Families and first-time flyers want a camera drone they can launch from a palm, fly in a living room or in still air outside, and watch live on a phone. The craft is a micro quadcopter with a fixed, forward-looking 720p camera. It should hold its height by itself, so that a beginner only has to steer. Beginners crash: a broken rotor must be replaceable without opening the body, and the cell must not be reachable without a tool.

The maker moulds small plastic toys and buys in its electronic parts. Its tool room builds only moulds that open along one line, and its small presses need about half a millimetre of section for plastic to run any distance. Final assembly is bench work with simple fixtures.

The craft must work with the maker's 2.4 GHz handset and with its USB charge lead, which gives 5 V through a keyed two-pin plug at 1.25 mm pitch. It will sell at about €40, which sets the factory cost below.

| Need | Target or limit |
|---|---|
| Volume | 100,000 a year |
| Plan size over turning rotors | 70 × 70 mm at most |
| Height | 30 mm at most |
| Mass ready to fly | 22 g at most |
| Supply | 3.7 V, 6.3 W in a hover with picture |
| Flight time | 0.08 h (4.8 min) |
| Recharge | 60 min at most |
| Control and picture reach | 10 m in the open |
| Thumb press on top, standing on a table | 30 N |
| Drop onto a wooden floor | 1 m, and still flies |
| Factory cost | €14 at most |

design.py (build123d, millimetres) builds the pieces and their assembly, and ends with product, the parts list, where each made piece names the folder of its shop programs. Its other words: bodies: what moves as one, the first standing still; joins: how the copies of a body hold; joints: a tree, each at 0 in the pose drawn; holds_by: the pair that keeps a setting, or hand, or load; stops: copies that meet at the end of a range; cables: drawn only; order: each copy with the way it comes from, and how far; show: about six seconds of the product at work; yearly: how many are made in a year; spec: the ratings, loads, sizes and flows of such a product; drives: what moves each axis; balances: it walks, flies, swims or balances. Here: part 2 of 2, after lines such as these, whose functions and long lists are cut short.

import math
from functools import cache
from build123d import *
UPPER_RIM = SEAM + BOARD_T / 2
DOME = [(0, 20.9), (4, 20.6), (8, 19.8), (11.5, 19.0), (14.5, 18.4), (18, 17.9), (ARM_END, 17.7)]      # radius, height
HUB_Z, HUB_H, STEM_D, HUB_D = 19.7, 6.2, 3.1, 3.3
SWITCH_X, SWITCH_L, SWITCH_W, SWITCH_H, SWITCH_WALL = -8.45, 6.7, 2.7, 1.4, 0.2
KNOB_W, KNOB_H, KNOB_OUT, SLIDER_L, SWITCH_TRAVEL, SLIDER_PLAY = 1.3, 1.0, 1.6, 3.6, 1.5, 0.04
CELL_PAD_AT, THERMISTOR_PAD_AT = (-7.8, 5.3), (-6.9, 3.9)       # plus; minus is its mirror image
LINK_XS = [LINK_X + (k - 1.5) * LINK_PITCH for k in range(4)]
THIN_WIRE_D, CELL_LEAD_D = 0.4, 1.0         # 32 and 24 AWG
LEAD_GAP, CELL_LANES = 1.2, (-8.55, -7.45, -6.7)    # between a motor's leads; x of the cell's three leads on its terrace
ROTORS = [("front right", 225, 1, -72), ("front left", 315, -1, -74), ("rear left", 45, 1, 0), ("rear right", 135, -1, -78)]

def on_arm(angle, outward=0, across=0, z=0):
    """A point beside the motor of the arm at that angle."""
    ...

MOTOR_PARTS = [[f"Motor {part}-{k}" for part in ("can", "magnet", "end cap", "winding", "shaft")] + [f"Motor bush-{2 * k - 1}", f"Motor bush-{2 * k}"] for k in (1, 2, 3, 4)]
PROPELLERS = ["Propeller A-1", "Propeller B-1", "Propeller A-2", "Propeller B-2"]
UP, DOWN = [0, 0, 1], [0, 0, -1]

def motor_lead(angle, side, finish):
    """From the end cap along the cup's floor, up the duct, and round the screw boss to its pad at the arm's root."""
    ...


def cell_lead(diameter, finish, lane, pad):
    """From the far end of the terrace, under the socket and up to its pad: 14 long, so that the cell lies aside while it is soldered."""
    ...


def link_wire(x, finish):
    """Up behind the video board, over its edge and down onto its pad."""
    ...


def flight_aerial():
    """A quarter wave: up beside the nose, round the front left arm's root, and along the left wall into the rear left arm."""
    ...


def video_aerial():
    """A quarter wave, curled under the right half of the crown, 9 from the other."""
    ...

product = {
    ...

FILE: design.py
    "bodies": {
        "frame": ["Lower shell-1"],
        **{f"{name} rotor": [PROPELLERS[k], f"Motor shaft-{k + 1}", f"Motor winding-{k + 1}"] for k, (name, *_) in enumerate(ROTORS)},
        "knob": ["Switch knob-1"],
    },
    "joins": [
        ["Upper shell-1", "Lower shell-1", "snap"],
        *[[f"Motor can-{k}", "Upper shell-1", "press"] for k in (1, 2, 3, 4)],
        ["Camera-1", "Upper shell-1", "press"],
        *[[propeller, f"Motor shaft-{k + 1}", "press"] for k, propeller in enumerate(PROPELLERS)],
        ["Switch case-1", "Flight board-1", "solder"],
        ["Charge socket-1", "Flight board-1", "solder"],
        ["Camera connector-1", "Video board-1", "solder"],
        # Pads, cover, cushion and film are self-adhesive
        *[[f"Thermal pad-{k}", board, "glue"] for k in (1, 2) for board in ("Flight board-1", "Video board-1")],
        ["Barometer cover-1", "Video board-1", "glue"],
        ["Cell cushion-1", "Flight board-1", "glue"],
        ["Cell cushion-1", "Cell insulator-1", "glue"],
        ["Cell insulator-1", "Cell-1", "glue"],
    ],
    "joints": [
        *[{"name": name, "type": "hinge", "on": "frame", "moves": f"{name} rotor", "at": on_arm(angle, z=HUB_Z), "axis": [0, 0, sense]} for name, angle, sense, _ in ROTORS],
        {"name": "power", "type": "slide", "on": "frame", "moves": "knob", "at": [SWITCH_X, 0, UPPER_RIM + SWITCH_H / 2], "axis": [0, 1, 0], "range": [0, SWITCH_TRAVEL],
         "holds_by": ["Switch knob-1", "Switch case-1"]},
    ],
    "stops": [{"joint": "power", "at": at, "between": ["Switch knob-1", "Switch case-1"]} for at in (0, SWITCH_TRAVEL)],
    # Direct drive, 0.5 mN m per ampere and 1.5 ohms: 0.7 A gives 8 g of thrust at 50,000 rpm with blades 14% thick; it hovers near 39,000, and stalls at 2.4 A.
    # Each motor is driven one way only, about its joint's axis.
    "drives": [{"joint": name, "by": [f"Motor can-{k + 1}", f"Motor winding-{k + 1}"], "rated": 0.0003, "peak": 0.0011, "speed": 300000} for k, (name, *_) in enumerate(ROTORS)],
    "balances": True,
    # VBAT: the cell, 3.7 V, 3.75 A steady and 7.5 A for seconds, by two 24 AWG leads to J1 of the flight board; its own strip cuts off at a short, overcharge or deep discharge.
    # U6 charges only while the cell's thermistor (the third lead at J1) reads 3 to 45 C, has a timer, and lights a red LED behind the rear vent until the cell is full.
    # VM: VBAT behind the 10 A load switch Q5, which the slide switch works: 1.7 A in a hover, 3.1 A at full throttle. Switching off, or plugging the lead in, cuts motors and all else.
    # Motors front right, front left, rear left, rear right: low-side MOSFETs Q1 to Q4 (5.7 A each, for 2.4 A at stall) with flyback diodes, two 32 AWG leads each to J3 to J6.
    # The controller reads the whole current at a 10 milliohm shunt. A blocked rotor shows as more than the throttle accounts for, and all four motors stop within 0.2 s (6.4 A if all are blocked).
    # +2V8: regulator U5, 60 mA, for controller U1, gyro and accelerometer U2 and barometer U4 (I2C; under a foam cover), and receiver U3 (SPI) with its wire aerial at J8.
    # The controller also reads the cell's voltage, blinks the red LED and lands at 3.1 V, and lights the four pod LEDs from VM. The motors have no brakes and no encoders.
    # Video board: VM (0.25 A), ground, a serial line and a quiet line by four wires from J7. A step-up converter and a regulator hold the Wi-Fi processor's 3.3 V down to VM = 2.6 V;
    # two more regulators give the camera 2.8 V and 1.5 V through the flex. The processor sends at +8 dBm, and not while the quiet line says that a control packet is due.
    "cables": [
        *[motor_lead(angle, side, f"{colour} plastic") for _, angle, sense, _ in ROTORS for side, colour in zip((1, -1), ("white", "black") if sense > 0 else ("red", "blue"))],
        cell_lead(CELL_LEAD_D, "red plastic", CELL_LANES[0], CELL_PAD_AT),
        cell_lead(CELL_LEAD_D, "black plastic", CELL_LANES[1], (CELL_PAD_AT[0], -CELL_PAD_AT[1])),
        cell_lead(THIN_WIRE_D, "white plastic", CELL_LANES[2], THERMISTOR_PAD_AT),
        *[link_wire(x, f"{colour} plastic") for x, colour in zip(LINK_XS, ("green", "yellow", "black", "red"))],
        flight_aerial(), video_aerial(),
    ],
    # Connector, switch and socket are reflowed with their boards' other parts; here each has a step of its own
    "order": [
        {"group": "video", "steps": [
            {"put": ["Video board-1"]},
            {"put": ["Camera connector-1"], "from": UP, "travel": 5},
            {"put": ["Camera-1", "Camera lens-1", "Camera flex-1"], "from": [0, -1, 0], "travel": 6},
            {"put": ["Barometer cover-1"], "from": DOWN, "travel": 5},
        ]},
        {"group": "electronics", "steps": [
            {"put": ["Flight board-1"]},
            {"put": ["Switch case-1", "Switch knob-1"], "from": UP, "travel": 5},
            {"put": ["Charge socket-1"], "from": DOWN, "travel": 6},
            # A nest holds the flight board by its motor holes and the video board by its edges; the flex takes up the 0.1 that is left.
            {"put": ["Thermal pad-1", "Thermal pad-2"], "from": UP, "travel": 5},
            {"put": ["@video"], "from": UP, "travel": 10},
        ]},
        # The craft is built on its back, in the upper shell. The camera stays in sight in the board's notch, and is pushed home by itself.
        {"put": ["Upper shell-1"]},
        {"put": ["@electronics"], "from": DOWN, "travel": 12},
        # Each motor goes through the board into its collar; then its two leads are soldered to their open pads.
        *[{"put": parts, "from": DOWN, "travel": 15} for parts in MOTOR_PARTS],
        {"put": ["Cell cushion-1"], "from": DOWN, "travel": 10},
        # The cell is soldered last, from this side, while it lies beside the board with the switch off; then it is laid on its cushion.
        {"group": "cell", "steps": [{"put": ["Cell-1", "Cell terrace-1"]}, {"put": ["Cell insulator-1"], "from": UP, "travel": 5}]},
        {"put": ["@cell"], "from": DOWN, "travel": 10},
        {"put": ["Lower shell-1"], "from": DOWN, "travel": 16},
        {"put": [f"Screw-{k}" for k in (1, 2, 3, 4)], "from": DOWN, "travel": 18},
        {"put": PROPELLERS, "from": UP, "travel": 8},
    ],
    "show": [
        {"move": {"power": SWITCH_TRAVEL}, "seconds": 0.7},
        {"light": True, "seconds": 0.5},
        {"move": {name: 360 for name, *_ in ROTORS}, "seconds": 1.3},
        {"move": {name: 3600 for name, *_ in ROTORS}, "seconds": 3.5, "steady": True},
    ],
    # A hover with video takes 1.7 A: nine tenths of the cell last nearly 5 minutes.
    "spec": {"grams": 19.6, "volts": 3.7, "watts": 6.3, "run_hours": 0.08, "loads": [{"on": "Upper shell-1", "newtons": 30, "way": DOWN, "at": [0, 0, DOME[0][1]]}]},
}
